**Product**
A four-axis SCARA robot arm for table mounting. It is for makers of small electrical and mechanical goods who pick, place and press parts in compact cells. It comes with a simple suction tool.

**Performance**
- Reach 650 mm, stroke 180 mm, payload 6 kg; most moves carry 2 kg
- Swing: shoulder ±135°, elbow ±130°; tool ±270° with its air connected
- 90° shoulder swing with 6 kg at full reach: 0.5 s
- 90° turn of a 0.1 kg m² tool: 0.3 s
- Vertical speed 1 m/s; pressing force 150 N
- Repeatability ±0.02 mm in the plane
- Suction tool with blow-off, for flat parts to 50 g

**Fit**
- Table: four M8 bolts on a 150 mm square, two 6 mm pins 166 mm apart
- Customers' tools clamp on a 20 mm shaft with a 14 mm bore
- Shaft end reaches down to 150 mm above the table
- Height under 800 mm; base within 200 x 330 mm, plugs included; mass under 32 kg
- Existing controller: 200 V servo supply, 1.1 kW in all
- At the outer arm: 15-pin and 9-pin user sockets, two 6 mm and two 4 mm air lines

**Use and safety**
- Dry factory, 5 to 40 °C, two shifts; no cable change in three years
- No cable or hose outside the arm between base and outer arm
- The load must not drop when power fails
- ISO 10218-1; the user can narrow the shoulder's swing with hard stops

**Business**
- 1,500 a year
- Works cost €4,500 without controller, tooling included over three years
- We machine, paint, assemble and test. Regular suppliers cast, forge, extrude, stamp, cut and bend sheet, mould plastics and rubber, sinter, and make cables and boards.

The designer's answer:

**What the moves demand**

1. **Shoulder torque.** A 90° swing in 0.5 s needs 4 × 1.57 / 0.5² = 25 rad/s² and a top speed of 360°/s. I estimate 5.7 kg m² about the shoulder: 2.8 for payload and shaft (6.6 kg at 0.65 m), 2.6 for the outer arm (9.8 kg at about 0.5 m) and 0.3 for the inner arm. That takes 143 N m.

2. **Tilting.** The moving masses times their radii come to 10.35 kg m. Gravity gives 10.35 × 9.81 = 102 N m. At 420°/s the outward pull is 7.33² × 10.35 = 556 N, about 0.4 m above the table. Together they tilt the foot with about 325 N m. Two rear bolts, 165 mm from the foot's front edge, take about 1 kN each. This is with the elbow held; its own 720°/s adds pull that must still be worked out.

**Where the motors go**

3. **Shoulder and elbow motors stand on their joints' axes.** An elbow motor in the base would save 1.6 kg at 0.4 m, or 0.26 of 5.7 kg m². It would need a belt and a second shaft through the shoulder. The saving is too small.

4. **The power budget splits into 400, 400, 200 and 100 W.** Shoulder and elbow share one motor type, which helps the cost aim.

5. **Strain wave units with their own crossed roller bearings reduce both joints.**
   - Shoulder: size 25, 80:1, 178 N m peak. Size 20 at 50:1 gives 73 N m, too little for 143.
   - Elbow: size 20, 50:1, 73 N m peak. With 0.15 for the outer arm's own inertia, 6.6 × 0.25² + 9.8 × 0.1² + 0.15 = 0.66 kg m² hang on the elbow, and the shoulder's swing adds 0.4 × (6.6 × 0.25 + 9.8 × 0.1) = 1.05. Holding the arm straight takes 25 × (0.66 + 1.05) = 43 N m. Bent by 60° at 360°/s, it takes 25 × (0.66 + 1.05 × cos 60°) + 6.28² × 1.05 × sin 60° = about 66 N m. That leaves little to turn the elbow itself, and at 420°/s it would be 79 N m, too much for the unit. The controller must slow such moves; the limits for both joints with 6 kg are to be worked out and tested.
   - The wave generators are rigid, so they must run true. Three pilots with 0.01 mm play each allow 0.015 mm off centre.

**Lifting and turning one shaft**

6. **A hollow ball screw spline does both.** One nut runs on the helix and one in the straight grooves. A separate screw beside a spline shaft would need a carriage, a swivel bearing and a longer arm.

7. **Stroke drive.** Pulleys of 36 and 60 teeth and a 20 mm lead give 12 mm a motor turn, so 1 m/s is 5,000 rpm. The drive gives 280 N continuously and 840 N at peak, against 150 N. The 9 mm belt pulls 111 N of 180 allowed.

8. **Roll drive.** The tool needs 0.1 × 4 × 1.57 / 0.3² = 7 N m; the drive peaks at 12.9. A third strain wave unit would still need a belt to reach the nut, and works against the cost aim. After losses the motor gives 12.9 / 15 = 0.86 N m at peak, so a single belt stage must be about 8:1. From 20 teeth that is a 160-tooth pulley, 153 mm across, in a nose 104 mm wide. Two stages, 20:75 and 20:80, fit and give 15:1. The second belt is 20 mm wide: 12.9 N m at 38.2 mm is 338 N, of 400 allowed.

9. **Both shaft drives need a brake.** With only the screw nut held, the shaft would turn and screw itself down. The stroke brake's 0.6 N m holds 2π × 0.6 / 0.012 = 314 N before losses, against 65 N of load. The brakes hang on spacers right under the motor pulleys, where standard motor shafts reach them.

**Thirteen lines past two turning joints**

10. **The harness folds round the reducers.** An outside duct is ruled out. A straight way through the joints needs a bore of about 23 mm, exactly where the motor shafts are, and so offset motors and more belts. Instead, each joint has a ring-shaped channel in which two bands of lines lie folded back. Each fold rolls at half the joint's speed.

11. **Cable bend.** The tightest 5 mm cable rolls at a 32 mm fold on a 50.4 mm circle. The combined radius is 1/√(1/32² + 1/50.4²) = 27 mm, or 5.4 diameters. I specify cable rated for 5.

12. **Channel walls are smooth.** Acetal guides form the inner walls, machined aluminium the outer ones. Rubber glands clamp the lines where they leave. The slots are 13 mm wide, so the harness's 16 x 7 mm plugs pass through and it can be tested before fitting.

**Structure and its making**

13. **Base, reducer flange, inner arm and outer arm frame are gravity die cast in A356.** High-pressure dies will not take the sand cores that hollow the base and inner arm. Sand moulds need thicker walls and more machining, against the cost aim. Iron at the same walls would weigh 2.7 times as much, and the shoulder must swing the arms.

14. **The inner arm is a closed box,** 119 x 78 mm with walls of 5.7 to 7 mm, because a bent elbow twists it. If it were closed throughout, 150 N at the shaft would lift the shaft by 0.08 mm through bending of this arm (I = 2.4 × 10⁶ mm⁴). Openings and bearings add to that.

15. **Other pieces by volume and cost.**
   - Top cover, bottom cover and lid: moulded ABS. Cable guides: moulded acetal.
   - Motor and brake plates, panels and rings: laser-cut. 1,500 to 3,000 a year do not justify stamping tools.
   - Hub, motor flanges, nut plate and tool: turned 6061. Nut pulleys: turned from toothed bar.
   - Bought: motors, reducers, screw spline, brakes, belts, the other four pulleys, bearings, connectors and suction cup.

**Hard stops**

16. Bolt heads with urethane rings end the shoulder's swing at 153°. Moving a bolt ends it at 123°, 93° or 48°. The elbow stops at 149° or 129°.

**Order of assembly**

1. Join shoulder reducer, hub, cable drum, flange and motor on the bench; lower the unit into the base.
2. Pass the harness up, lay the shoulder folds, and close them with roof and top ring.
3. Bolt the inner arm to the hub through its top opening; clamp and earth the lines; tie them at the hatch.
4. Fit guide sleeve and elbow reducer. Lay the elbow folds in the open, then lower the frame and the motor unit.
5. Lower the screw spline in as one set with its belts; fit stop collars, intermediate shaft, motor plates with brakes, then motors.
6. Tension the belts, plug in the harness, connect the top cover's lines and close up.

**Service**

- The elbow motor lifts out upward.
- Line loops let the top cover and the connector plate come off with the inner lines connected. The tool's two air tubes are unplugged from the cover first.
- The encoder cell is changed from the rear with the mains off. The battery board has two cell sockets, each with its own diode, so that the new cell is connected before the old one comes off. With a single socket the controller would have to stay on, which would bring hands near 200 V and a live arm.

**Check against the brief**

- Reach, stroke: met, 650 and 180 mm. Payload 6 kg: to be tested. The drives have the torque if the controller slows fast moves of both joints together, but the reducer bearings' tilting rating must be confirmed with the supplier (about 235 N m at the shoulder with the elbow held, more when both turn).
- Swing: met, ±152° and ±147.5° for ±135° and ±130°. Tool: ±360°; twisting of its air tubes to be tested.
- Shoulder swing in 0.5 s: to be tested, with the same bearings. The torque is enough by calculation, 143 of 178 N m, for occasional 6 kg moves. Tool turn: met, 7 of 12.9 N m.
- Vertical speed: met, 1.1 m/s for 1. Pressing: met, 280 N continuous for 150.
- Repeatability: to be tested. One encoder count is 0.0004 mm at full reach, but the reducers add their own error. ±0.02 mm there is ±6 arc seconds at the shoulder if the elbow adds nothing; the supplier must confirm what both units add up to.
- Suction: the 4 N cup holds 0.5 N of weight; its grip in fast swings is to be tested (0.05 × 7.33² × 0.65 = 1.7 N sideways). With the elbow at 720°/s as well, 0.05 × (7.33² × 0.4 + 19.9² × 0.25) = 6 N tears the part off: a larger cup or a speed limit is needed. The tool takes both 6 mm air lines.
- Table: met, holes for M8 bolts on a 150 mm square and 6 mm pin holes 166 mm apart. Shaft: met, 20 mm, bored 14. Outer arm: met, 15 and 9 pins, two 6 mm and two 4 mm air lines. Supply: met, 200 V, 1.1 kW.
- Lowest shaft end: met, 119 mm for 150. Height: met, about 720 of 800 mm over the tool's tubes. Base with plugs: met, 180 x 293 of 200 x 330 mm. Mass: met, 28.2 of 32 kg.
- No outside lines between base and outer arm: met. The tool's two tubes do arch over the outer arm.
- Three years without cable change, at 5 to 40 °C: to be tested. Layers slide on each other as the folds roll, so grease and jacket wear decide.
- Two shifts, mostly with 2 kg: not shown. Motor heat at 40 °C and reducer life must be worked out for a typical cycle.
- Load held without power: met for the shaft and what is clamped to it. By itself, the suction cup keeps a part only while the customer's valve and supply keep the vacuum. So two valves come in the tool's box, and the manual has them fitted in the 6 mm lines beside the base: a non-return valve for the vacuum, and a two-way blow-off valve, rated for vacuum, that is closed without current. They shut both lines when current or supply fails; how long the cup then holds has to be tested, and the buyer has yet to say how long is enough.
- Narrowed swing and ISO 10218-1: missed as hard stops at full speed. They take hand movement and slow overruns, not the roughly 150 J at the shoulder (½ × 5.7 × 7.33²) and 50 J at the elbow. The controller's limits must prevent such a run, and the safety assessment must cover it. No arm may be delivered until both joints have stronger stops and buffers that take these energies and the motors' push at every setting, tested at full speed with 6 kg. Whether they fit in the low gaps under the two arms must still be checked.
- Cost: not costed; suppliers' prices and the tooling, spread over 4,500 robots, must be added up before release. Shared motors, gravity dies, laser-cut plates and toothed bar serve it.
- Volume: 1,500 a year is 6 a working day, which one gravity die per casting can pour. Our own machining and assembly hours are not worked out yet.

The model does not yet have the stronger stops and buffers at both joints.

design.py (build123d, millimetres) builds the pieces and their assembly, and ends with product, the parts list, where each made piece names the folder of its shop programs. Its other words: bodies: what moves as one, the first standing still; joins: how the copies of a body hold; joints: a tree, each at 0 in the pose drawn; stops: copies that meet at the end of a range; couples: gears, screws, belts and cables; cables: drawn only; order: each copy with the way it comes from, and how far; show: about six seconds of the product at work; stands: false if it is held, hung or bolted down; mounted: what a wall, door or bench holds; yearly: how many are made in a year; spec: the ratings, loads, sizes and flows of such a product; drives: what moves each axis; tools: tool points with their payload; unit: two parts of one bought reducer or screw. Part 1 of 5:

FILE: design.py
import functools
import math
from typing import NamedTuple

from build123d import *


ON = (Align.CENTER, Align.CENTER, Align.MIN)
BELOW = (Align.CENTER, Align.CENTER, Align.MAX)
UP, DOWN, FRONT, BACK = (0, 0, 1), (0, 0, -1), (0, 1, 0), (0, -1, 0)
PITCH = {3: 0.5, 4: 0.7, 5: 0.8, 6: 1.0, 8: 1.25, 10: 1.0}  # coarse, but M10 x 1
CLEARANCE = {3: 3.4, 4: 4.5, 5: 5.5, 6: 6.6, 8: 8.4}
COUNTERBORE = {3: 6.2, 4: 8, 5: 9.5, 6: 11}


class Holes(NamedTuple):
    """A pattern of like holes: their mouths, the way they open, and their sizes."""
    at: list
    out: tuple
    d: float
    depth: float
    kind: str = "drilled"  # drilled, reamed, tapped, or blind (tapped, with a floor)
    sunk_d: float = 0
    sunk: float = 0


def clearance(at, out, screw, depth, sunk=0):
    return Holes(at, out, CLEARANCE[screw], depth, "drilled", COUNTERBORE[screw] if sunk else 0, sunk)


def polar(r, angle, z=0):
    return (r * math.cos(math.radians(angle)), r * math.sin(math.radians(angle)), z)


def ring(r, count, z, first=0, x=0):
    return [(x + p[0], p[1], z) for p in (polar(r, first + 360 * k / count) for k in range(count))]


def at_height(points, z, x=0):
    return [(x + p[0], p[1], z) for p in points]


def slope(angle):
    return math.tan(math.radians(angle))


# Axes
INNER_LENGTH, OUTER_LENGTH, STROKE = 400, 250, 180
OVERRUN = 2  # from each end of the stroke to its stop collar
J1_RANGE, J2_RANGE, J4_RANGE = 152, 147.5, 360
J1_POSE, J2_POSE = -8.6, 55
INNER_Z = 278  # underside of the inner arm above the table
OUTER_Z = 94  # underside of the outer arm above that of the inner arm

# Shop allowances
PLAY = 0.04  # of pilots, taken off the shaft
FINE_PLAY = 0.01  # of the three pilots from a motor to its circular spline: together they hold the rigid wave generator within 0.015 of centre
RUNNING = 0.05  # gap in bearings and other running fits
LEAD_IN = 0.5
EDGE_BREAK = 0.4  # on the castings' milled edges that a hand meets
STOCK = 1.5  # on cast faces that are machined
DRAFT = 1.5
SHEET, TAPPED_SHEET = 2, 3


# Servo motors, 200 V, with 17-bit absolute encoders
class Motor(NamedTuple):
    watts: int
    square: float
    length: float
    flange: float
    bolt_r: float
    screw: int
    screws: int
    pilot: float
    shaft: float
    shaft_length: float
    grams: int


ARM_MOTOR = Motor(400, 60, 124, 6, 35, 5, 4, 50, 14, 30, 1600)
LIFT_MOTOR = Motor(200, 60, 96, 6, 35, 5, 4, 50, 14, 30, 1100)
ROLL_MOTOR = Motor(100, 40, 94, 5, 23, 4, 2, 30, 8, 25, 450)
PILOT_LENGTH, ENCODER_LENGTH, SHAFT_FLAT, END_SHIELD, MOTOR_WALL = 3, 26, 0.5, 12, 3
SOCKET = (10, 8, 14)


# Strain wave units, hat type with crossed roller bearing; z = 0 is the face of the circular spline
class Reducer(NamedTuple):
    size: int
    ratio: int
    outside: float
    spline: float
    teeth: float
    race: float
    height: float
    spline_height: float
    spline_bolt_r: float
    ring_bolt_r: float
    screw: int
    cord: float
    seals: tuple  # bores of the O-rings in the circular spline's face and in the flexspline's
    grams: int
    peak: int  # repeated peak torque of the high-torque series, in N m


J1_REDUCER = Reducer(25, 80, 110, 85, 64, 88, 34, 12, 38.5, 51, 4, 1.5, (67, 91), 1310, 178)
J2_REDUCER = Reducer(20, 50, 90, 70, 52, 72, 29, 10, 31, 41, 3, 1, (54.5, 74.5), 810, 73)
SPLINE_BOLTS, RING_BOLTS = 16, 12
SPLINE_BOLT_FIRST, RING_BOLT_FIRST = 180 / SPLINE_BOLTS, 180 / RING_BOLTS
HAT_FLANGE, HAT_SPIGOT, SPLINE_PILOT = 4, 1.5, 3
SEAT = 11  # wall between a circular spline and its motor flange
FLANGE, FLANGE_SPIGOT, FLANGE_BORE, FLANGE_SUNK = 10, 6, 38, 1.5
GROOVE_WIDTH, GROOVE_DEPTH, GROOVE_Z, CORD = 2, 1.15, 12, 1.5
SEAL_LEAD_IN, SEAL_LEAD_ANGLE = 0.8, 30  # eases the J2 motor flange's O-ring into its bore
J1_FLANGE_D, J1_FLANGE_BOLT_R = 104, 46.5
J2_FLANGE_D, J2_FLANGE_BOLT_R = 82, 36
WAVE_HUB, WAVE_HUB_Z, WAVE_SET_Z, WAVE_TOP, FLEX_WALL, SQUEEZED = 32, -6, -2.5, 9, 0.8, 0.77
BUSHING_D, BUSHING_LENGTH = 3.2, 2
CLOCK_PIN, CLOCK_PIN_OUT, CLOCK_PLAY = (3, 16), 5, 0.1  # stands in the J2 unit's seat, and lines its twelve threads up with their screws

# Base: the foot has four 11 mm holes on a 150 square, for M8
FOOT, FOOT_HEIGHT, FOOT_CORNER, FOOT_PITCH = 180, 20, 12, 150
FOOT_SEAT_X, FOOT_SEAT_Y, FOOT_SEAT_HEIGHT = 65.5, (56, 112), 16  # leaves a flat of 19 round each hole, for an ISO 7089 M8 washer
COLUMN_R, COLUMN_WALL, BASE_HEIGHT, RIM_R = 87, 9, 266, 86
BOX_HALF, BOX_BACK, BOX_HEIGHT, BOX_EDGE = 67, -136, 256, 4
SHOULDER_ANGLE = 128  # the column's edge under the rim is broken so far each way from the front, up to the box
BOX_ROOM_HALF, BOX_FLOOR, BOX_CEILING, BOX_ROOM_CORNER = 56, 14, 244, 6
LEDGE_Z, CUP_SEAT_Z = 232, 250.5
BOTTOM_OPENING_R, BOTTOM_RECESS_R, BOTTOM_RECESS = 62, 76, 5
HATCH_Y, HATCH_Z, HATCH_WIDTH, HATCH_HEIGHT = 89, 110, 82, 128  # maintenance opening in front
HATCH_OPENING, HATCH_CORNER = (56, 100), 10
FEED_WALL, FEED_HALF, FEED_TOP = 13, 40, 66  # the wall is thicker between the foot and the opening's frame, which is fed through it
CUP_FLANGE_R, CUP_FLANGE, CUP_R, CUP_INSIDE_R, CUP_PLAY = 83.5, 12, 73, 69.5, 0.2
CUP_Z = 160  # face of the J1 circular spline above the table
CUP_TOP = CUP_SEAT_Z + CUP_FLANGE - CUP_Z
RIM_BOLT_R, J1_STOP_R = 77.5, 77
RIM_BOLTS = [polar(RIM_BOLT_R, a) for a in (12, 63, 117, 168, 243, 297)]
RING_SCREWS = [polar(RIM_BOLT_R, a) for a in (0, 180)]
J1_STOPS = [polar(J1_STOP_R, 270 + side * a) for a in (15, 45, 75, 120) for side in (-1, 1)]  # each stop bolt can be moved on, to end its side's swing at 123, 93 or 48 degrees
STOP_BOLT, STOP_HEAD = 8, 8  # the swing stops are the heads of tightened cap screws
BUFFER_D, BUFFER_BORE, BUFFER_HEIGHT = 18, 12, 6  # urethane rings, stretched over those heads
TOP_RING_BORE = 118
REAR_SCREWS = [(x, z) for x in (-61.5, 61.5) for z in (20, 130, 240)]
HATCH_SCREWS = [(x, HATCH_Z + z) for x in (-35, 35) for z in (-57, 57)]
BOTTOM_SCREWS = ring(69, 4, 0, 45)

FOOT_HOLES = Holes([(x * FOOT_PITCH / 2, y * FOOT_PITCH / 2, 0) for x in (-1, 1) for y in (-1, 1)], DOWN, 11, FOOT_HEIGHT + 3)
FOOT_SEAT_HOLES = FOOT_HOLES._replace(at=[(x, y, FOOT_HEIGHT) for x, y, _ in FOOT_HOLES.at], out=UP)  # the same holes, from the washers' seats
BASE_DOWEL_HOLES = Holes([(x, 0, 0) for x in (-83, 83)], DOWN, 6, 8, "reamed")  # 6 H7, for the table's locating pins
BASE_BOTTOM_HOLES = Holes(at_height(BOTTOM_SCREWS, BOTTOM_RECESS), DOWN, 4, 8, "blind")
BASE_RIM_HOLES = Holes(at_height(RIM_BOLTS, CUP_SEAT_Z), UP, 5, 11, "blind")
BASE_EYE_HOLES = Holes([(x, -101, BOX_HEIGHT) for x in (-30, 30)], UP, 8, BOX_HEIGHT - BOX_CEILING, "tapped")  # for lifting eyes
BASE_SPARE_HOLES = Holes([(x, -122, BOX_HEIGHT) for x in (-48, 48)], UP, 5, BOX_HEIGHT - BOX_CEILING, "tapped")  # for the user's brackets
BASE_REAR_HOLES = Holes([(x, BOX_BACK, z) for x, z in REAR_SCREWS], BACK, 4, 8, "blind")
BASE_HATCH_HOLES = Holes([(x, HATCH_Y, z) for x, z in HATCH_SCREWS], FRONT, 4, 8, "blind")

CUP_RIM_HOLES = clearance(at_height(RIM_BOLTS, CUP_TOP), UP, 5, CUP_FLANGE, 6)
CUP_STOP_HOLES = Holes(at_height(J1_STOPS, CUP_TOP), UP, STOP_BOLT, CUP_FLANGE, "tapped")
CUP_RING_HOLES = Holes(at_height(RING_SCREWS, CUP_TOP), UP, 4, CUP_FLANGE, "tapped")
CUP_SPLINE_HOLES = clearance(ring(J1_REDUCER.spline_bolt_r, SPLINE_BOLTS, -SEAT, SPLINE_BOLT_FIRST), DOWN, 4, SEAT, 4.5)
CUP_MOTOR_HOLES = Holes(ring(J1_FLANGE_BOLT_R, 4, -SEAT), DOWN, 4, SEAT + SPLINE_PILOT, "tapped")

# J1 hub, between flexspline and inner arm
HUB_Z = CUP_Z + J1_REDUCER.height
HUB_FLANGE_D, HUB_FLANGE, HUB_D, HUB_HEIGHT, HUB_BORE, HUB_PILOT, HUB_PILOT_HEIGHT = 110, 10, 76, 64, 30, 40, 4
HUB_BOLT_R = 29
HUB_BOLTS = ring(HUB_BOLT_R, 8, 0, 22.5)
HUB_RING_HOLES = Holes(ring(J1_REDUCER.ring_bolt_r, RING_BOLTS, 0, RING_BOLT_FIRST), DOWN, 4, HUB_FLANGE, "tapped")
HUB_ARM_HOLES = Holes(at_height(HUB_BOLTS, HUB_HEIGHT), UP, 6, 14, "blind")
HUB_DOWEL_HOLE = Holes([(HUB_BOLT_R, 0, HUB_HEIGHT)], UP, 4.97, 8, "reamed")  # grips a 5 mm dowel

# Drum and roof on the hub, at its heights: with the reducer flange they make a smooth, closed channel for the J1 folds
STANDOFF, STANDOFF_HEXAGON, STANDOFF_THREAD = 40, 5.5, 6
STANDOFFS = [polar(50.5, side * a) for a in (30, 120) for side in (-1, 1)]
DRUM_R, DRUM_WALL, DRUM_BORE_R, GUIDE_DRAFT = 57, 1.3, HUB_D / 2 + 0.5, 0.6
DRUM_FOOT, DRUM_TOP = SPLINE_PILOT + 1 - J1_REDUCER.height, HUB_FLANGE + STANDOFF + DRUM_WALL
DRUM_COVE, DRUM_KNEE, SHUT_OFF = 0.7, 25, 3.5  # radius of its inside corners, the height from which it leans more, and the lean of its opening's edges
BAY_Z, BAY_GAP = 28, (72, 50)  # above this shelf the drum is flat at the rear, and open where the hub's neck stands out of the flat
FORMER_R, FORMER_ANGLE = 13, 62  # the flat's round corners lead the lines in to the arm's gland; angle from the rear
FORMER_AT = DRUM_R - (DRUM_KNEE - DRUM_FOOT) * slope(GUIDE_DRAFT) - FORMER_R
BAY_X = polar(FORMER_AT, 180 - FORMER_ANGLE)[0] - FORMER_R
ROOF_R, ROOF_THICK, ROOF_WAY = CUP_INSIDE_R - 0.8, 3, (15, 74)
HUB_STANDOFF_HOLES = Holes(at_height(STANDOFFS, HUB_FLANGE), UP, 3, HUB_FLANGE, "tapped")

# Inner arm: x runs from J1 to J2, z = 0 is the underside
BEAM_HALF, BEAM_HEIGHT, BEAM_BACK, BEAM_WALL, BEAM_EDGE, BEAM_CORNER = 59.5, 78, -61, 7, 5, 8
BOSS_R, BOSS_ROOM_R, BOSS_FLOOR = 58, 53.8, -6
BOSS_Z = HUB_Z + HUB_HEIGHT - INNER_Z
BOSS_FOOT_R = BOSS_R + 0.3 - (BEAM_EDGE + 1 - BOSS_Z) * slope(DRAFT)
BARREL_R, BARREL_ROOM_R, BARREL_HEIGHT, BARREL_DRAFT = 63.5, 59.5, 92, 1  # its wall is closed all round, milled smooth, and higher than the folds that it guides
BARREL_FLARE, BARREL_FLARE_ANGLE = 0.8, 30
J2_SEAT_Z, J2_SEAT_R = 12, 47
BARREL_WINDOW_HALF, BARREL_WINDOW_TOP = 43, 32  # where the harness enters from the beam
SLEEVE_R, SLEEVE_WALL, SLEEVE_TOP, SLEEVE_GRIP = 46.6, 1.2, 88, 0.08  # the inner wall of the J2 folds' channel, which stands round the reducer's flange
SLEEVE_TABS, SLEEVE_TAB_R, SLEEVE_POCKET = ring(SLEEVE_R, 3, J2_SEAT_Z, 60), 5, (11, 1.5)  # its half-round tabs lie in pockets of the seat, midway between the reducer's screws
SUPPORT_X, SUPPORT_LENGTH, SUPPORT_SCREW_Y, SUPPORT_SPACER = 300, 26, 9, (4.3, 8, 5)  # the plate that holds the harness before the elbow
SUPPORT_Z = SUPPORT_SPACER[2]
ARM_HATCH, ARM_HATCH_COVER = (50, 74), (64, 98)  # in the underside; the support stands on its cover
ARM_HATCH_SCREWS = [(x, y) for x in (-25, 25) for y in (-43.5, 43.5)]
OPENING_X, OPENING_LENGTH, OPENING_WIDTH = 10, 107, 67
LID_X, LID_LENGTH, LID_WIDTH, LID_CORNER, LID_THICK = 9, 126, 81, 14, 2.5
LID_SCREWS = [(x, y) for x in (-38, 56) for y in (-31, 31)]
J1_LUG_R, J1_LUG_DROP = 7, 10.5
J2_STOP_R = 73
J2_STOPS = [polar(J2_STOP_R, 180 + side * a) for a in (18.5, 38.5) for side in (-1, 1)]  # in the second pair, which is plugged, the stop bolts end the swing at 129 degrees
STOP_BOSS = 14
ARM_HUB_HOLES = clearance(at_height(HUB_BOLTS, BOSS_FLOOR), UP, 6, BOSS_FLOOR - BOSS_Z, 1)
ARM_DOWEL_HOLE = Holes([(HUB_BOLT_R, 0, BOSS_Z)], DOWN, 5.03, 8, "reamed")
EARTH_PAD = (10, 2 * STOCK)  # cast on the floor, spot-faced, and masked from the paint
ARM_EARTH_HOLE = Holes([polar(44, 20, BOSS_Z)], DOWN, 4, BOSS_FLOOR + EARTH_PAD[1] - BOSS_Z, "tapped")
ARM_EARTH_SEAT = Holes(at_height(ARM_EARTH_HOLE.at, BOSS_FLOOR + EARTH_PAD[1]), UP, EARTH_PAD[0] + 1, STOCK)
ARM_HATCH_HOLES = Holes(at_height(ARM_HATCH_SCREWS, 0, SUPPORT_X), DOWN, 4, BEAM_WALL, "tapped")
ARM_CLOCK_HOLE = Holes([(INNER_LENGTH + J2_REDUCER.ring_bolt_r, 0, 0)], DOWN, CLOCK_PIN[0] - 0.03, J2_SEAT_Z, "reamed")
ARM_SLEEVE_POCKETS = Holes(at_height(SLEEVE_TABS, J2_SEAT_Z, INNER_LENGTH), UP, *SLEEVE_POCKET)
ARM_RING_HOLES = clearance(ring(J2_REDUCER.ring_bolt_r, RING_BOLTS, 0, RING_BOLT_FIRST, INNER_LENGTH), DOWN, 3, J2_SEAT_Z, 4)
ARM_LID_HOLES = Holes(at_height(LID_SCREWS, BEAM_HEIGHT), UP, 3, BEAM_WALL, "tapped")
ARM_STOP_HOLES = Holes(at_height(J2_STOPS, BEAM_HEIGHT, INNER_LENGTH), UP, STOP_BOLT, STOP_BOSS, "tapped")
ARM_REAR_HOLES = Holes([(BEAM_BACK, y, 46) for y in (-48.5, 48.5)], (-1, 0, 0), 6, 10, "blind")  # for the transport bracket

# Belts: 3GT, round tooth of 3 mm pitch, allowed 20 N of working pull a millimetre of width
BELT_PITCH, BELT_BACK, BELT_LAND = 3, 0.9, 0.38
BELT_TOOTH = [(0.3, 1.1), (0.62, 0.9), (0.83, 0.55), (0.9, 0.12), (1.15, 0)]  # half a tooth: along the belt, depth
TOOTH_ROOT_R, TOOTH_TIP_R = 0.9, 0.3  # the 3GT groove of all six pulleys


class Belt(NamedTuple):
    small: int
    large: int
    teeth: int
    width: float
    z: float


def pitch_r(teeth):
    return teeth * BELT_PITCH / (2 * math.pi)


def centres(belt):
    """Distance of the pulleys at which the belt is taut."""
    r1, r2, length = pitch_r(belt.small), pitch_r(belt.large), belt.teeth * BELT_PITCH
    c = length / 2
    for _ in range(20):
        a = math.asin((r2 - r1) / c)
        c = (length - r1 * (math.pi - 2 * a) - r2 * (math.pi + 2 * a)) / (2 * math.cos(a))
    return c


# At the motors' peak torque the belts pull 111 N of 180 allowed (J3), 100 of 180 and 338 of 400 (J4); six teeth or more are in mesh
LIFT_BELT, FIRST_BELT, SECOND_BELT = Belt(36, 60, 97, 9, 68.5), Belt(20, 75, 86, 9, 69.5), Belt(20, 80, 140, 20, 29)
LIFT_X = OUTER_LENGTH - centres(LIFT_BELT)
IDLER_X = OUTER_LENGTH - centres(SECOND_BELT)
ROLL_X = IDLER_X - centres(FIRST_BELT)
PULLEY_HUB, PULLEY_FLANGE, FLANGE_RISE = 7, 1, 1.6

# Outer arm: x runs from J2 to the shaft, z = 0 is the underside
TAIL_X, TAIL_R, NOSE_R, FLANK_R = -34, 63, 52, 3000
SEAM, FRAME_WALL, FRAME_FLOOR, FRAME_EDGE, FRAME_DRAFT = 66, 4.5, 5, 4, 1
SEAM_LEDGE = 1.2  # the frame's rim stands out beyond the cover all round
GATE_X, GATE_RELIEF = -6, (20, 10, 1)  # the cover's gate lies under its widest place, over a relief in the frame's rim that takes its vestige
NECK_Z = J2_SEAT_Z + J2_REDUCER.height - OUTER_Z  # face of the J2 circular spline
NECK_R, NECK_BORE_R = 45, 41.5
NECK_STOCK, CEILING_R, CEILING_Z = 1, BARREL_ROOM_R - 1, -5  # the milled ceiling reaches into the barrel, and closes the J2 folds' channel below its rim
J2_LUG_R, J2_LUG_DROP, J2_LUG_LENGTH, J2_LUG_WALL = 7, 14, 24, 4
NOSE_SEAT, NOSE_PAD_R, NOSE_FLOOR, RING_SEAT = -1, 46.5, 12, 6
PAD_Z, HOLDER_Z, POST_R, HOLDER_POST_R, RIB = 76, 47.5, 5, 6.5, 4
NUT_POST_R, NUT_POST_D, NUT_PILOT_R, NUT_PILOT = 43.8, 9, 40, 2  # the pilot's bore runs down to the spline nut's seat, and passes the whole screw spline
BELT_WAY_R, BELT_WAY = 42.5, (14, 44)  # there the nut posts are cut back, 2.3 or more clear of the second belt
LIFT_SLOTS = [(-23, -39), (-23, 39), (14, -39)]
ROLL_SLOTS = [(x, y) for x in (-12, 18) for y in (-39, 39)]
HOLDER_SLOTS = [(0, -42), (0, 42)]
NUT_POST_ANGLES = (45, 108, -108, -45)
NUT_POSTS = [polar(NUT_POST_R, a) for a in NUT_POST_ANGLES]
BRACKET_POSTS = [(-75, -15), (-75, 15)]
COVER_SCREWS = [(x, side * y) for x, y in ((44, 56), (210, 49.5)) for side in (-1, 1)]
BOWL_SCREWS = ring(43.3, 3, 0, 60)

# Ball screw spline 20 x 20: the shaft is 20 outside and 14 inside, as the tool's socket asks
SHAFT_D, SHAFT_BORE, SHAFT_LENGTH, LEAD, SHAFT_TIP_Z = 20, 14, 385, 20, -73
TIP_FLAT, TIP_LENGTH, BALL = 1, 24, 3
NUT_D, NUT_BOLT_R, NUT_RING_D, NUT_FLANGE_D, NUT_FLANGE, NUT_FLANGE_BOLT_R = 43.5, 16, 56, 72, 6, 32
COLLAR_D, COLLAR_HEIGHT, COLLAR_SLIT, COLLAR_SCREW_Y, COLLAR_SEAT_X = 36, 14, 1.5, 14, 4
COLLAR_RECESS_D, COLLAR_BODY = 30, 11  # the upper collar bears against a circlip in its recess
CIRCLIP, CIRCLIP_LUG, CIRCLIP_GROOVE = (1.2, 2.6), (4, 3.6, 2), (19, 1.3)  # DIN 471, 20: thickness and width; lugs, their gap and plier holes; groove
BUMPER_D, BUMPER_BORE, BUMPER = 34, 19.5, 4  # urethane rings between collars and nuts
SPLINE_NUT_Z, SPLINE_NUT_LENGTH, SCREW_NUT_LENGTH = -28, 63, 44
SCREW_NUT_Z = SHAFT_TIP_Z + SHAFT_LENGTH - COLLAR_HEIGHT - BUMPER - OVERRUN - STROKE - SCREW_NUT_LENGTH
NUT_NECK_D, NUT_RING = 35, 12
NUT_PLATE_R, NUT_PLATE, NUT_PLATE_FLAT = 47.5, 12, -38
PULLEY_WEB, PULLEY_BORE = 5, 22
LIFT_PULLEY_RIM, ROLL_PULLEY_RIM = 5.5, 17  # how far each pulley reaches over its nut

FRAME_SPLINE_HOLES = clearance(ring(J2_REDUCER.spline_bolt_r, SPLINE_BOLTS, NECK_Z + SEAT, SPLINE_BOLT_FIRST), UP, 3, SEAT, 3.5)
FRAME_MOTOR_HOLES = Holes(ring(J2_FLANGE_BOLT_R, 4, NECK_Z + SEAT), UP, 4, 7.5, "blind")
FRAME_PAD_HOLES = Holes(at_height(LIFT_SLOTS, PAD_Z, LIFT_X) + at_height(ROLL_SLOTS, PAD_Z, ROLL_X) + at_height(NUT_POSTS, PAD_Z, OUTER_LENGTH) + at_height(BRACKET_POSTS, PAD_Z), UP, 4, 10, "blind")
FRAME_HOLDER_HOLES = Holes(at_height(HOLDER_SLOTS, HOLDER_Z, IDLER_X), UP, 4, 11, "blind")
FRAME_COVER_HOLES = Holes(at_height(COVER_SCREWS, SEAM), UP, 4, 11, "blind")
FRAME_NUT_HOLES = clearance(ring(NUT_FLANGE_BOLT_R, 4, NOSE_SEAT, 0, OUTER_LENGTH), DOWN, 4, RING_SEAT - NOSE_SEAT)
FRAME_BOWL_HOLES = Holes(at_height(BOWL_SCREWS, NOSE_SEAT, OUTER_LENGTH), DOWN, 3, 7.5, "blind")
NUT_PLATE_POST_HOLES = clearance(at_height(NUT_POSTS, NUT_PLATE), UP, 4, NUT_PLATE)
NUT_PLATE_RING_HOLES = Holes(ring(NUT_FLANGE_BOLT_R, 4, NUT_PLATE, 45), UP, 4, NUT_PLATE + NUT_PILOT, "tapped")
PULLEY_HOLES = clearance(ring(NUT_BOLT_R, 6, -PULLEY_WEB), DOWN, 4, PULLEY_WEB)
ROLL_FLANGE_HOLES = Holes(ring(29.5, 3, ROLL_PULLEY_RIM, 30), UP, 3, 8, "blind")
COLLAR_HOLE = clearance([(COLLAR_D / 2, COLLAR_SCREW_Y, COLLAR_BODY / 2)], (1, 0, 0), 4, COLLAR_D / 2, COLLAR_D / 2 - COLLAR_SEAT_X)._replace(sunk_d=7.5)
COLLAR_THREAD = Holes([(-COLLAR_SLIT / 2, COLLAR_SCREW_Y, COLLAR_BODY / 2)], (1, 0, 0), 4, 13, "tapped")

# Motor plates, brakes and the intermediate shaft
MOTOR_PLATE, PLATE_HALF, PLATE_CORNER, ADJUST = 5, 46, 5, 4
LIFT_PLATE_ENDS, LIFT_PLATE_EAR, ROLL_PLATE_ENDS = (-33, 30.5), 19, (-22, 28)
GUARD_ENDS, GUARD_HALF, GUARD_EAR = (ROLL_MOTOR.square / 2 + 2, round(LIFT_X - ROLL_X - LIFT_MOTOR.square / 2 - ADJUST)), 52, 4.5  # from the J4 motor; it roofs the belts between the two motors
GUARD_SCREWS = [(23.5, y) for y in (-28, 28)]
GUARD_HOLES = Holes(at_height(GUARD_SCREWS, MOTOR_PLATE), UP, 4, MOTOR_PLATE, "tapped")
BORING = 0.6  # left in a laser-cut hole that is then bored
BRAKE_D, BRAKE_HEIGHT, BRAKE_BOLT_R, BRAKE_DISC, BRAKE_HUB, BRAKE_PILOT = 48, 15, 19, 2, (20, 8), (26, 2)
BRAKE_PLATE, BRAKE_PLATE_SIZE = 3, (49, 66)
SPACERS = [(x, y) for x in (-14, 14) for y in (-28, 28)]
SPACER_D, SPACER_LENGTH, SPACER_TOP, SPACER_FOOT, SPACER_FIT = 8, 29, (6, 4.5), (5, 2.5), 0.03  # spigots: the upper is pressed in, the lower centres the brake plate
BRAKE_Z = PAD_Z - SPACER_LENGTH  # the brakes stand right under the pulleys, within reach of the motors' standard shafts
BRAKE_HOLES = clearance(ring(BRAKE_BOLT_R, 3, 0, 30), DOWN, 3, BRAKE_PLATE)
BRAKE_THREADS = Holes(BRAKE_HOLES.at, DOWN, 3, 7, "tapped")
BRAKE_SPACER_HOLES = Holes(at_height(SPACERS, 0), DOWN, SPACER_FOOT[0], BRAKE_PLATE, "reamed")
SPACER_HOLES = Holes(at_height(SPACERS, MOTOR_PLATE), UP, SPACER_TOP[0], MOTOR_PLATE, "reamed")
SPACER_THREAD = Holes([(0, 0, -SPACER_FOOT[1])], DOWN, 3, 8, "blind")


class Bearing(NamedTuple):
    number: int
    bore: float
    outside: float
    width: float
    race: float
    z: float


# The second belt runs between the two bearings. The lower one takes 250 N at peak pull: 29,000 hours at top speed
HEAD_BEARING, FOOT_BEARING = Bearing(6000, 10, 26, 8, 15.1, 49.5), Bearing(608, 8, 22, 7, 12.5, 8.5)
BEARING_GAP, BEARING_GRIP, BEARING_PLAY, BEARING_FLOAT = 0.3, 0.005, 0.02, 0.3  # the inner rings are pressed on (k5); the outer rings slide in, and the lower one floats
HOLDER_FOOT, HOLDER_TOP, HOLDER_THROAT, HOLDER_WAY = 6.5, HEAD_BEARING.z + HEAD_BEARING.width, (-15, 16, 43), 24  # throat: its back, floor and roof
HOLDER_ENDS, HOLDER_WIDTH, HOLDER_EAR, HOLDER_LENGTH, HOLDER_LIP_D = (-23, 17), 36, 18, 98, 19
RETAINER_HOLES = Holes([(0, y, HOLDER_TOP) for y in (-16.5, 16.5)], UP, 4, HOLDER_TOP - HOLDER_Z - 2, "blind")  # their washers hold the upper outer ring
IDLER_SHOULDER_D, IDLER_SHOULDER, IDLER_FLAT = 13, 2, 6
IDLER_SPACER = FIRST_BELT.z - (FIRST_BELT.width + 1) / 2 - PULLEY_FLANGE - HOLDER_TOP
IDLER_TOP = FIRST_BELT.z + (FIRST_BELT.width + 1) / 2 + PULLEY_HUB

# Top cover: z = 0 is the seam
COVER_WALL, COVER_DRAFT, COVER_LEAN, COVER_EDGE, COVER_TOP, CROWN_R = 3, 2, 17, 8, 210, 400
ROOF = [(-100, 112), (-78, 144), (-48, 167), (-12, 181), (22, 185), (60, 181), (120, 168), (180, 151), (205, 139), (228, 121), (255, 110), (306, 97)]
COVER_COVE = COVER_WALL / 2  # radius of its inside corners
CHIMNEY_R, CHIMNEY_TOP, CHIMNEY_BORE = 24.5, 145, 41
CHANNELS = [(44, 64, 13), (210, 55.5, 11)]  # x, y and radius of the screw channels
PANEL_X, PANEL_Z, PANEL_TILT = 133, 168, 15
PANEL_SEAT, PANEL_SIZE, PANEL_WINDOW, PANEL_SCREW_X = (132, 62), (122, 54), (98, 46), 55.5
PANEL = Location((PANEL_X, 0, PANEL_Z), (0, PANEL_TILT, 0))
INSERT_D, INSERT_LENGTH, INSERT_BOSS_R, INSERT_BOSS = 5, 6, 6, 7  # M4 heat-set inserts: the user plate comes off from outside
PANEL_HOLES = Holes([tuple((PANEL * Pos(x, 0, 0)).position) for x in (-PANEL_SCREW_X, PANEL_SCREW_X)], tuple(Plane(PANEL).z_dir), INSERT_D, INSERT_BOSS + 2)
HANGER_X, HANGER_Z, HANGER, HANGER_SCREW_Y = 50, 153, (12, 68, 3), 29  # the bar that holds the user plate's lines up under the roof, and its top
HANGER_BOSS_D, TAPPING = 6.5, (2.9, 9.5)
HANGER_HOLES = Holes([(HANGER_X, y, HANGER_Z) for y in (-HANGER_SCREW_Y, HANGER_SCREW_Y)], DOWN, 2.3, 9)  # for thread-forming screws
BOWL_R, BOWL_FLANGE_R, BOWL_DEPTH, BOWL_WALL, BOWL_DRAFT = 39.8, 47, 28, 2, 5

# Connectors: D-sub to IEC 60807 (nose, screw pitch, rear shell, panel cut-out); bulkhead unions (tube: thread, hexagon, height)
DSUB = {9: (17, 25, 19.3, 20.5), 15: (25.3, 33.3, 27.5, 28.8)}
DSUB_HEIGHT, DSUB_BACK, DSUB_FLANGE, DSUB_SHELL, DSUB_REAR_HEIGHT, DSUB_CUT_HEIGHT = 8.4, 9, 1, 6, 10.7, 11.4
SIGNAL_PINS = [((k - (count - 1) / 2) * 2.29, y) for count, y in ((9, 2), (9, 0), (8, -2)) for k in range(count)]  # 26 pins in the 15's shell: no user's plug fits it
HOOD, HOOD_SHOULDER, HOOD_GLAND = (41, 16, 36), 12, (16, 18)
UNION = {4: (12, 14, 20), 6: (14, 17, 32)}
UNION_BACK, UNION_HEXAGON, PANEL_NUT = 13, 6, 4
POWER_BARREL, POWER_FLANGE, POWER_SCREW_PITCH, POWER_BACK = 28, 38, 30, 16
POWER_FRONT, POWER_PLUG = 16, (36, 55)
LAMP_BARREL, BUTTON_BARREL, SWITCH_BACK = 16, 12, 20
LAMP_D, LAMP_BASE, LAMP_HEIGHT, BUTTON_D, BUTTON_HEIGHT = 24, 10, 27, 15, 9
REAR_DSUBS = {"user 9": (9, 38, 157), "user 15": (15, 34, 118), "signal": (15, -28, 108)}  # x and z on the connector plate
REAR_POWER, REAR_EARTH = (18, 78), (-40, 70)
REAR_UNIONS = {4: [(-13, 36), (13, 36)], 6: [(-39, 36), (39, 36)]}
REAR_PLATE = (132, 250, 129)  # width, height, middle
SUB_PLATE_AT, SUB_PLATE, SUB_OPENING = (-9, 181), (58, 82), (50, 66)
SUB_SCREWS = [(x, y) for x in (-22, 22) for y in (-36.5, 36.5)]
BOARD_Y, BOARD, BOARD_THICK, BOARD_SPACER = 15, (46, 32), 1.6, (3.2, 6, 3)
BOARD_SCREWS = [(x, y) for x in (-19, 19) for y in (-12, 12)]
BOARD_PLUGS = {"cell": (0, -11), "new cell": (10, -11), "encoders": (0, 11)}  # a new cell is plugged in before the old one comes off
CELL_SOCKETS, CELL_SOCKET, CELL_PINS, CELL_PIN_D = [BOARD_PLUGS["cell"], BOARD_PLUGS["new cell"]], (7.5, 5.8, 7), (-1.25, 1.25), 0.9
CELL_Y, CELL_D, CELL_LENGTH, CLIP_D, CLIP_BAND, CLIP_REACH = -11, 14.5, 25, 14, 1.5, 15
PANEL_DSUBS = {"user 15": (15, -42), "user 9": (9, -6)}  # x on the user plate, with 10 clear on each side for a plug's hood
PANEL_UNIONS = {6: [(-24, -11), (-24, 11)], 4: [(10.5, -10), (10.5, 10)]}
PANEL_BUTTON, PANEL_LAMP = (26.5, 14.5), (38.5, -1.5)
PANEL_EARTH, BRACKET_EARTH = (24, -15), (0, 26)  # earth studs
BRACKET_FOOT_X, BRACKET_X, BRACKET_TOP, BRACKET_HALF, BRACKET_FOOT_HALF = -83, -60, 62, 42, 22
BLOCK, BLOCK_Y, BLOCK_Z, BLOCK_SCREW = (19, 34, 24), 28, 40, (6, 9)
PLUG, PLUG_PITCH, PLUG_IN = (16, 7, 20), 8, 8  # each line of the harness ends in one, slim enough for every slot on its way
TIE_Z, TIE_HALF, TIE_WIDTH, TIE_THICK, TIE_DEPTH = 55, 11.5, 3.6, 1.2, 6.3

# Suction tool on the shaft's tip; z = 0 is the lower end of its body
TOOL_D, TOOL_LENGTH, TOOL_ROOM_D, TOOL_ROOM, TOOL_WAY = 32, 92, 25, 34, 16
TOOL_Z = SHAFT_TIP_Z + TIP_LENGTH - TOOL_LENGTH
TOOL_SHAFT_HOLES = Holes([(TOOL_D / 2, 0, TOOL_LENGTH - z) for z in (7, 17)], (1, 0, 0), 5, 7, "tapped")
TOOL_NOSE_HOLES = Holes([(TOOL_D / 2, 0, 4)], (1, 0, 0), 3, 4.5, "tapped")
CAP_D, CAP_HEIGHT, CAP_SPIGOT, CAP_PORT_Y = 38, 13, 8, 5.5
CAP_PORTS = Holes([(0, y, CAP_SPIGOT) for y in (-CAP_PORT_Y, CAP_PORT_Y)], UP, 5, 10, "blind")
CAP_OUTLET = Holes([(0, 0, -CAP_HEIGHT)], DOWN, 10, 10.5, "blind")
MINI_FITTING, CUP_FITTING, CUP_STEM, SUCTION_CUP = (10, 16), (13, 5), 16, (12, 10)
TUBE_ARCH = [(113, -3, 308), (145, -18, 334), (222, -31, 334), (300, -34, 332), (330, -24, 333), (339, -2, 337), (328, 19, 341), (303, 25, 342), (266, 11, 336)]  # the tool's two air tubes, above the outer arm


# Harness: each side's lines form a flat band. Round each reducer the two bands lie in mirrored folds, which roll at half the joint's speed.
# The bands are laced only where they never roll; in the two channels the lines are left unlaced, so that the layers slide on each other
class Line(NamedTuple):
    side: int
    layer: int
    track: float  # 1 is the outer of two lines side by side
    d: float


LAYERS, TRACK = (0, 6, 12, 17.5), 2.6  # the layers of a fold lie one inside the other
CABLE_D, EARTH_D = 5, 2.4  # robot cable for 5 diameters in motion: fine-stranded ETFE cores, laid up to 3.8 at most, in a PUR jacket of 0.6. It is greased in the folds only
LINES = {
    "brakes": Line(1, 1, 1, CABLE_D),  # 6 x 0.3 mm2, with lamp and button
    "J4 power": Line(1, 1, -1, CABLE_D),  # 4 x 0.5 mm2, as are the next two
    "J3 power": Line(1, 0, 1, CABLE_D),
    "J2 power": Line(1, 0, -1, CABLE_D),
    "user 15": Line(-1, 1, 1, CABLE_D),  # 15 x 0.14 mm2, cores of 0.8
    "user 9": Line(-1, 1, -1, CABLE_D),  # 9 x 0.14 mm2
    "encoder supply": Line(-1, 0, 1, CABLE_D),  # 4 x 0.3 mm2
    "encoder data": Line(-1, 0, -1, CABLE_D),  # 3 pairs of 0.14 mm2, laid up to 3.3 under one braid
    "air 6 left": Line(-1, 2, 0, 6), "air 6 right": Line(1, 2, 0, 6),
    "air 4 left": Line(-1, 3, -0.8, 4), "air 4 right": Line(1, 3, -0.8, 4),
    "earth": Line(1, 3, 0.7, EARTH_D),  # 1.25 mm2
}
BUNDLE = (2 * TRACK + CABLE_D + 0.2, LAYERS[-1] + CABLE_D)  # width and height of a band
FOLD_R, EXIT_AT = 38, 38  # of the outermost layer: its fold, and where it starts to bend into a slot. Cables roll at 5.4 diameters or more, tubes at 1.5 times their least radius
EXIT_R, ARM_EXIT_R = 18, 16  # its fixed bends: into a slot, and into the inner arm's floor
J1_FOLD, J1_FOLD_Z = 138, 204  # angle from the rear with the joint at its middle, and height
J2_FOLD, J2_FOLD_Z = 125, 48
BEAM_LINE_Y, BEAM_LINE_Z, TWIST_X, ENTRY_R = 27, 28, 120, 25  # at the support, over the shoulder, where the lines begin to twist, and their bend into the barrel
SERVICE_LOOP = [(-15, 208), (-15, 108), (25, 108)]  # x and z: slack between bracket and hanger, so that the top cover lifts off the shaft with its lines connected
HANGER_BAND, HANGER_GAP, FAN_X = (22, 6), 1.4, 92  # on the hanger the lines lie in two bands, each so far from the middle; further on they fan out


class Gland(NamedTuple):
    """Clamps the harness at the end of a fold: a rubber grommet in a slot behind the joint, and a steel ring that two screws draw down its tapered head."""
    r: float
    end: float  # the centres of the slot's ends, along r from the rear
    ear_r: float
    ear_angle: float


HEAD, HEAD_END, HEAD_TAPER = 7, 19, 4.5
BASE_GLAND, ARM_GLAND, FRAME_GLAND = Gland(62.8, 32, 58, 41), Gland(44, HEAD_END, 35, 45), Gland(53, 32, 53, 49)
SLOT_WIDTH, SLOT_DEPTH, LINER, LINER_OUT, GROMMET_GRIP = 13, 14, 1, 0.5, 0.4  # the slots pass the harness's plugs; the grommets line them, and stand out on the folds' side
LIP, LIP_WIDTH, LIP_ROOM, LIP_ROOM_WIDTH = 2, 15.4, 1.6, 16  # a ring seats on metal, with the lip squeezed by a fifth
GLAND_THICK, GLAND_WINDOW, GLAND_WIDTH, GLAND_EAR = 5, 12, 17, 10
GLAND_PAD_WIDTH, GLAND_PAD_END, GLAND_PAD_Z = 19, FRAME_GLAND.r * math.radians(FRAME_GLAND.ear_angle), CEILING_Z + SLOT_DEPTH  # on the frame's floor


def ears(gland, z, rear=180):
    return [polar(gland.ear_r, rear + side * gland.ear_angle, z) for side in (-1, 1)]


CUP_GLAND_HOLES = Holes(ears(BASE_GLAND, -SEAT, 270), DOWN, 4, 9, "blind")
ARM_GLAND_HOLES = Holes(ears(ARM_GLAND, BOSS_FLOOR + LIP_ROOM), UP, 4, SLOT_DEPTH + LIP_ROOM, "tapped")
FRAME_GLAND_HOLES = Holes(ears(FRAME_GLAND, GLAND_PAD_Z), UP, 4, 9, "blind")


# Features that many pieces share
def seats(holes, lift=0):
    """Where the heads of a pattern's screws bear, lift above the floor of any counterbore."""
    return [Plane(origin=Vector(p) + Vector(holes.out) * (lift - holes.sunk), z_dir=holes.out).location for p in holes.at]


def drill(*patterns):
    """Cuts patterns of holes into the part being built. Threads are plain, at their major diameter."""
    for holes in patterns:
        with Locations(*seats(holes, holes.sunk)):
            Cylinder(holes.d / 2, holes.depth, align=BELOW, mode=Mode.SUBTRACT)
            if holes.kind == "blind":
                Cylinder((holes.d - PITCH[holes.d]) / 2, holes.depth + 2 * PITCH[holes.d], align=BELOW, mode=Mode.SUBTRACT)
            if holes.sunk:
                Cylinder(holes.sunk_d / 2, holes.sunk, align=BELOW, mode=Mode.SUBTRACT)


def break_mouths(*patterns):
    """Breaks the edge round the mouth of each hole in the part being built."""
    for holes in patterns:
        r = max(holes.d, holes.sunk_d) / 2 + EDGE_BREAK
        with Locations(*seats(holes, holes.sunk)):
            Cone(r - 1, r, 1, align=BELOW, mode=Mode.SUBTRACT)


def contour(*points):
    """Corners (r, z) of a turned outline; a third number is the chamfer there."""
    out = []
    for k, p in enumerate(points):
        if len(p) == 2:
            out.append(p)
            continue
        for q in (points[k - 1], points[(k + 1) % len(points)]):
            f = p[2] / math.dist(p[:2], q[:2])
            out.append((p[0] + (q[0] - p[0]) * f, p[1] + (q[1] - p[1]) * f))
    return out


def section(points):
    """Half of a round piece's section, to revolve about z."""
    return Face(Wire.make_polygon([(r, 0, z) for r, z in points]))


def tube(bore_r, outside_r, low, high, x=0):
    return Solid.revolve(section([(bore_r, low), (outside_r, low), (outside_r, high), (bore_r, high)]), 360, Axis.Z).moved(Pos(x, 0, 0))


def creases(part, hollow):
    """The edges at which two of a part's faces meet in a hollow corner, or in a standing one."""
    normals = {}
    for face in part.faces():
        for edge in face.edges():
            normals.setdefault(edge, []).append(face.normal_at(edge @ 0.5))
    return [edge for edge, n in normals.items() if n[0].get_angle(n[-1]) > 15 and part.is_inside(edge @ 0.5 + (n[0] - n[-1]).normalized() * 0.05) == hollow]


def harness_slot(r, end, width, z=0, rear=180):
    half = math.degrees(end / r)
    with BuildSketch(Plane.XY.offset(z)) as sketch:
        SlotArc(Edge.make_circle(r, start_angle=rear - half, end_angle=rear + half), width)
    return sketch.sketch


def behind(r, line, along, z):
    """Where a line runs on its track, so far from the rear (-x) along a circle about a joint."""
    return polar(r + TRACK * line.track, 180 + line.side * math.degrees(along / r), z)


def across(line):
    """How far from the middle of a slot a line passes through it."""
    return EXIT_AT - EXIT_R - LAYERS[line.layer]


def grommet(gland, depth, hand=1):
    """z = 0 is under its lip. A knife slit along its middle, with a nick to each hole, takes the lines and closes under the ring"""
    with BuildPart() as seal:
        extrude(harness_slot(gland.r, gland.end, SLOT_WIDTH + GROMMET_GRIP), depth + LINER_OUT, dir=DOWN)
        extrude(harness_slot(gland.r, gland.end, LIP_WIDTH), LIP, dir=UP)
        extrude(harness_slot(gland.r, HEAD_END, SLOT_WIDTH, LIP), HEAD, dir=UP, taper=HEAD_TAPER)
        if gland.end > HEAD_END:  # the lines bend inside the floor, over two saddles
            with BuildPart(mode=Mode.SUBTRACT):
                extrude(harness_slot(gland.r, EXIT_AT + SLOT_WIDTH, SLOT_WIDTH - 2 * LINER), 2 * depth, dir=DOWN)
                for side in (-1, 1):
                    with BuildSketch(Plane.YZ.rotated((0, 0, side * math.degrees((EXIT_AT - EXIT_R) / gland.r)))):
                        with Locations((-side * 1.5 * EXIT_R, EXIT_R - CABLE_D / 2 - depth - LINER_OUT)):
                            SlotCenterToCenter(EXIT_R, 2 * EXIT_R - CABLE_D - 2 * GROMMET_GRIP)
                    extrude(amount=-2 * gland.r, mode=Mode.SUBTRACT)
        with BuildSketch():
            for line in LINES.values():
                place = line._replace(side=hand * line.side)
                if line.d != CABLE_D:
                    with Locations(behind(gland.r, place, across(line), 0)):
                        Circle((line.d - GROMMET_GRIP) / 2)
                elif line.track > 0:  # two cables share a hole
                    SlotCenterPoint(behind(gland.r, place._replace(track=0), across(line), 0), behind(gland.r, place, across(line), 0), line.d - GROMMET_GRIP)
        extrude(amount=2 * depth, both=True, mode=Mode.SUBTRACT)
    return seal.part


def make_base_grommet():
    """Goes in from below."""
    return grommet(BASE_GLAND, SLOT_DEPTH - LIP_ROOM, -1)


def make_inner_grommet():
    return grommet(ARM_GLAND, SLOT_DEPTH)


def make_outer_grommet():
    """Below the barrel's rim, the barrel takes the place of its outer wall."""
    rim = BARREL_HEIGHT - OUTER_Z - GLAND_PAD_Z + LIP_ROOM
    with BuildPart() as seal:
        add(grommet(FRAME_GLAND, SLOT_DEPTH - LIP_ROOM))
        add(tube(CEILING_R - 0.1, BARREL_R, -SLOT_DEPTH, rim), mode=Mode.SUBTRACT)
    return seal.part


def gland_blank(gland):
    """The ring covers the grommet's lip, and its window is 1 narrower than the root of the head."""
    with BuildSketch() as blank:
        add(harness_slot(gland.r, gland.end, GLAND_WIDTH))
        for side, ear in zip((-1, 1), ears(gland, 0)):
            root = Vector(polar(gland.r, 180 + side * math.degrees(gland.end / gland.r)))
            SlotCenterPoint((root + Vector(ear)) / 2, ear, GLAND_EAR)
        add(harness_slot(gland.r, HEAD_END, GLAND_WINDOW), mode=Mode.SUBTRACT)
        with Locations(*ears(gland, 0)):
            Circle(CLEARANCE[4] / 2, mode=Mode.SUBTRACT)
    return blank.sketch


def make_gland_ring(gland):
    with BuildPart() as clamp:
        extrude(gland_blank(gland), GLAND_THICK, dir=UP)
    return clamp.part


def wedge(y0, y1, z0, z1, half):
    """A block that tapers both ways from the base's parting at x = 0, and has the given sizes at its ends."""
    grow = half * slope(DRAFT)
    with BuildPart() as block:
        with BuildSketch(Plane.YZ):
            with Locations(((y0 + y1) / 2, (z0 + z1) / 2)):
                Rectangle(y1 - y0 + 2 * grow, z1 - z0 + 2 * grow)
        extrude(amount=half, both=True, taper=DRAFT)
    return block.part.solid()


# Base
@functools.cache
def base_outside():
    with BuildPart() as column:
        Cylinder(COLUMN_R, 3 * BASE_HEIGHT)
        add(wedge(-FOOT, FOOT, -STOCK, BASE_HEIGHT + STOCK, FOOT / 2), mode=Mode.INTERSECT)
    with BuildPart() as foot:
        add(wedge(-FOOT / 2, FOOT / 2, -STOCK, FOOT_HEIGHT + 1, FOOT / 2))
        fillet([e for e in foot.edges() if abs(e.center().X) > FOOT / 2 - 1 and abs(e.center().Y) > FOOT / 2 - 1], FOOT_CORNER)
        fillet([e for e in creases(foot.part, hollow=False) if e.center().Z > FOOT_HEIGHT], BOX_EDGE)
    with BuildPart() as box:
        add(wedge(BOX_BACK - STOCK, -30, -STOCK, BOX_HEIGHT + 1, BOX_HALF))
        fillet([e for e in box.edges() if abs(e.center().X) > BOX_HALF - 1 and e.center().Z > BOX_HEIGHT], BOX_EDGE)
    with BuildPart() as base:
        add([column.part, foot.part, box.part])
        add(wedge(60, HATCH_Y + STOCK, HATCH_Z - HATCH_HEIGHT / 2 - 1, HATCH_Z + HATCH_HEIGHT / 2 + 1, HATCH_WIDTH / 2 + 1))
    return base.part

@functools.cache
def base_room(prints=20):
    """The sand core: the column's and the box's room, running out through all four openings."""
    inside, neck = COLUMN_R - COLUMN_WALL, CUP_R - 2
    with BuildPart() as box:
        with BuildSketch(Plane.XZ):
            with Locations((0, (BOX_FLOOR + BOX_CEILING) / 2)):
                RectangleRounded(2 * BOX_ROOM_HALF, BOX_CEILING - BOX_FLOOR, BOX_ROOM_CORNER)
        extrude(amount=prints - BOX_BACK)
        with Locations((0, 0, LEDGE_Z)):
            Cylinder(COLUMN_R, BASE_HEIGHT, align=ON, mode=Mode.SUBTRACT)
    with BuildPart() as room:
        revolve(section([(0, -prints), (BOTTOM_OPENING_R, -prints), (BOTTOM_OPENING_R, BOX_FLOOR + 4), (inside - 4, BOX_FLOOR + 4), (inside, BOX_FLOOR + 8), (inside, LEDGE_Z - 10),
                         (neck, LEDGE_Z + 2), (neck, BASE_HEIGHT + prints), (0, BASE_HEIGHT + prints)]), Axis.Z)
        step = FEED_WALL - COLUMN_WALL
        with BuildPart(mode=Mode.SUBTRACT):
            revolve(section([(inside - step, BOX_FLOOR), (COLUMN_R, BOX_FLOOR), (COLUMN_R, FEED_TOP + 4 * step), (inside + 1, FEED_TOP + 4 * step), (inside - step, FEED_TOP)]), Axis.Z)
            Box(2 * FEED_HALF, COLUMN_R, BASE_HEIGHT, align=(Align.CENTER, Align.MIN, Align.MIN), mode=Mode.INTERSECT)
        add(box.part)
        with BuildSketch(Plane.XZ):
            with Locations((0, HATCH_Z)):
                RectangleRounded(*HATCH_OPENING, HATCH_CORNER)
        extrude(amount=-HATCH_Y - prints)
    return room.part


def make_base():
    with BuildPart() as base:
        add(base_outside())
        with Locations((0, HATCH_Y - EDGE_BREAK, HATCH_Z)):  # the face for the maintenance plate, with its edges broken
            Box(FOOT, 10, HATCH_HEIGHT + 10, align=(Align.CENTER, Align.MIN, Align.CENTER), mode=Mode.SUBTRACT)
        extrude(base.faces().sort_by_distance((0, HATCH_Y, HATCH_Z))[0], EDGE_BREAK, taper=45)
        add(base_room(), mode=Mode.SUBTRACT)
        split(bisect_by=Plane.XY, keep=Keep.TOP)
        split(bisect_by=Plane.XY.offset(BASE_HEIGHT), keep=Keep.BOTTOM)
        split(bisect_by=Plane.XZ.offset(-BOX_BACK), keep=Keep.BOTTOM)
        add(tube(RIM_R, 2 * FOOT, BOX_HEIGHT, BASE_HEIGHT), mode=Mode.SUBTRACT)  # leaves the raised rim
        Cylinder(BOTTOM_RECESS_R, BOTTOM_RECESS, align=ON, mode=Mode.SUBTRACT)
        with Locations((0, 0, CUP_SEAT_Z)):
            Cylinder(CUP_FLANGE_R + CUP_PLAY, BASE_HEIGHT, align=ON, mode=Mode.SUBTRACT)
        with Locations((0, 0, LEDGE_Z - 8)):
            Cylinder(CUP_R, BASE_HEIGHT, align=ON, mode=Mode.SUBTRACT)
        with Locations((0, 0, CUP_SEAT_Z)):
            Cone(CUP_R - 1, CUP_R + LEAD_IN, 1 + LEAD_IN, align=BELOW, mode=Mode.SUBTRACT)
        sole, rear, rim = base.faces().sort_by(Axis.Z)[0], base.faces().sort_by(Axis.Y)[0], base.faces().sort_by(Axis.Z)[-1]
        opening = base.faces().filter_by(Plane.XZ).sort_by(Axis.Y)[-1].inner_wires()[0]
        chamfer({edge for part in (sole, rear, rim, opening) for edge in part.edges()}, EDGE_BREAK)
        shoulder = section([(COLUMN_R - EDGE_BREAK, BOX_HEIGHT), (COLUMN_R + 1, BOX_HEIGHT), (COLUMN_R + 1, BOX_HEIGHT - EDGE_BREAK - 1)])
        revolve(shoulder.rotate(Axis.Z, 90 - SHOULDER_ANGLE), Axis.Z, 2 * SHOULDER_ANGLE, mode=Mode.SUBTRACT)
        for side in (-1, 1):  # seats of the table bolts
            with BuildSketch(Plane.YZ.offset(side * FOOT_SEAT_X)):
                with Locations(*[(y * sum(FOOT_SEAT_Y) / 2, FOOT_HEIGHT + FOOT_SEAT_HEIGHT / 2) for y in (-1, 1)]):
                    SlotOverall(FOOT_SEAT_Y[1] - FOOT_SEAT_Y[0], FOOT_SEAT_HEIGHT)
            extrude(amount=side * FOOT / 2, mode=Mode.SUBTRACT)
            chamfer(base.edges().sort_by_distance((side * BOX_HALF, -sum(FOOT_SEAT_Y) / 2, FOOT_HEIGHT + FOOT_SEAT_HEIGHT))[0], EDGE_BREAK)  # where a seat runs into the box
        drill(FOOT_HOLES, BASE_DOWEL_HOLES, BASE_BOTTOM_HOLES, BASE_RIM_HOLES, BASE_EYE_HOLES, BASE_SPARE_HOLES, BASE_REAR_HOLES, BASE_HATCH_HOLES)
        break_mouths(BASE_EYE_HOLES, BASE_SPARE_HOLES, FOOT_SEAT_HOLES)
    return base.part


def make_bottom_plate():
    with BuildPart() as plate:
        with BuildSketch():
            Circle(BOTTOM_RECESS_R - 1)
            with Locations(*BOTTOM_SCREWS):
                Circle(CLEARANCE[4] / 2, mode=Mode.SUBTRACT)
        extrude(amount=SHEET)
    return plate.part


def make_maintenance_plate():
    with BuildPart() as plate:
        with BuildSketch():
            RectangleRounded(HATCH_WIDTH, HATCH_HEIGHT, 4)
            with Locations(*[(x, z - HATCH_Z) for x, z in HATCH_SCREWS]):
                Circle(CLEARANCE[4] / 2, mode=Mode.SUBTRACT)
        extrude(amount=SHEET)
    return plate.part


def dsub_screws(pins, x, y, across=False):
    return [(x, y + s * DSUB[pins][1] / 2) if across else (x + s * DSUB[pins][1] / 2, y) for s in (-1, 1)]


POWER_SCREWS = [(REAR_POWER[0] + x * POWER_SCREW_PITCH / 2, REAR_POWER[1] + y * POWER_SCREW_PITCH / 2) for x in (-1, 1) for y in (-1, 1)]
REAR_JACKS = [p for dsub in REAR_DSUBS.values() for p in dsub_screws(*dsub)]
PANEL_JACKS = [p for pins, x in PANEL_DSUBS.values() for p in dsub_screws(pins, x, 0, True)]
REAR_PLATE_HOLES = Holes(at_height(REAR_JACKS + POWER_SCREWS + [(SUB_PLATE_AT[0] + x, SUB_PLATE_AT[1] + y) for x, y in SUB_SCREWS], TAPPED_SHEET), UP, 3, TAPPED_SHEET, "tapped")
USER_PLATE_HOLES = Holes(at_height(PANEL_JACKS, TAPPED_SHEET), UP, 3, TAPPED_SHEET, "tapped")
SUB_BOARD_HOLES = Holes([(x, BOARD_Y + y, TAPPED_SHEET) for x, y in BOARD_SCREWS], UP, 3, TAPPED_SHEET, "tapped")
SUB_CLIP_HOLE = Holes([(0, CELL_Y - CLIP_REACH, TAPPED_SHEET)], UP, 3, TAPPED_SHEET, "tapped")


def connector_plate_blank():
    """Seen from behind the robot, y upward from the table."""
    width, height, middle = REAR_PLATE
    with BuildSketch() as blank:
        with Locations((0, middle)):
            RectangleRounded(width, height, 3)
        with Locations(*REAR_SCREWS, REAR_EARTH):
            Circle(CLEARANCE[4] / 2, mode=Mode.SUBTRACT)
        with Locations(SUB_PLATE_AT):
            RectangleRounded(*SUB_OPENING, 3, mode=Mode.SUBTRACT)
        with Locations(REAR_POWER):
            Circle(POWER_BARREL / 2 + 0.25, mode=Mode.SUBTRACT)
        for pins, x, y in REAR_DSUBS.values():
            with Locations((x, y)):
                RectangleRounded(DSUB[pins][3], DSUB_CUT_HEIGHT, 2, mode=Mode.SUBTRACT)
        for size, places in REAR_UNIONS.items():
            with Locations(*places):
                Circle(UNION[size][0] / 2 + 0.25, mode=Mode.SUBTRACT)
    return blank.sketch


def make_connector_plate():
    with BuildPart() as plate:
        extrude(connector_plate_blank(), TAPPED_SHEET)
        drill(REAR_PLATE_HOLES)
    return plate.part


def sub_plate_blank():
    with BuildSketch() as blank:
        RectangleRounded(*SUB_PLATE, 3)
        with Locations(*SUB_SCREWS):
            Circle(CLEARANCE[3] / 2, mode=Mode.SUBTRACT)
    return blank.sketch


def make_sub_plate():
    """Carries the encoders' cell and its board on its inner side."""
    with BuildPart() as plate:
        extrude(sub_plate_blank(), TAPPED_SHEET)
        drill(SUB_BOARD_HOLES, SUB_CLIP_HOLE)
    return plate.part


def make_battery_board():
    with BuildPart() as board:
        with BuildSketch():
            Rectangle(*BOARD)
            with Locations(*[(x + pin, y) for x, y in CELL_SOCKETS for pin in CELL_PINS]):
                Circle(CELL_PIN_D / 2, mode=Mode.SUBTRACT)
            with Locations(*BOARD_SCREWS):
                Circle(1.6, mode=Mode.SUBTRACT)
        extrude(amount=BOARD_THICK)
    return board.part


# J1
CUP_OUTSIDE = contour((J1_REDUCER.teeth / 2 + 1, -SEAT), (CUP_R - 0.5, -SEAT, 1), (CUP_R - 0.5, CUP_TOP - CUP_FLANGE - 20), (CUP_R - CUP_PLAY / 2, CUP_TOP - CUP_FLANGE - 18),
                      (CUP_R - CUP_PLAY / 2, CUP_TOP - CUP_FLANGE), (CUP_FLANGE_R, CUP_TOP - CUP_FLANGE, LEAD_IN), (CUP_FLANGE_R, CUP_TOP))
CUP_INSIDE = contour((CUP_INSIDE_R + LEAD_IN, CUP_TOP), (CUP_INSIDE_R, CUP_TOP - LEAD_IN), (CUP_INSIDE_R, SPLINE_PILOT, 1), (J1_REDUCER.spline / 2, SPLINE_PILOT, LEAD_IN), (J1_REDUCER.spline / 2, 0),
                     (J1_REDUCER.teeth / 2, 0, 0.3), (J1_REDUCER.teeth / 2, -SEAT + 1))
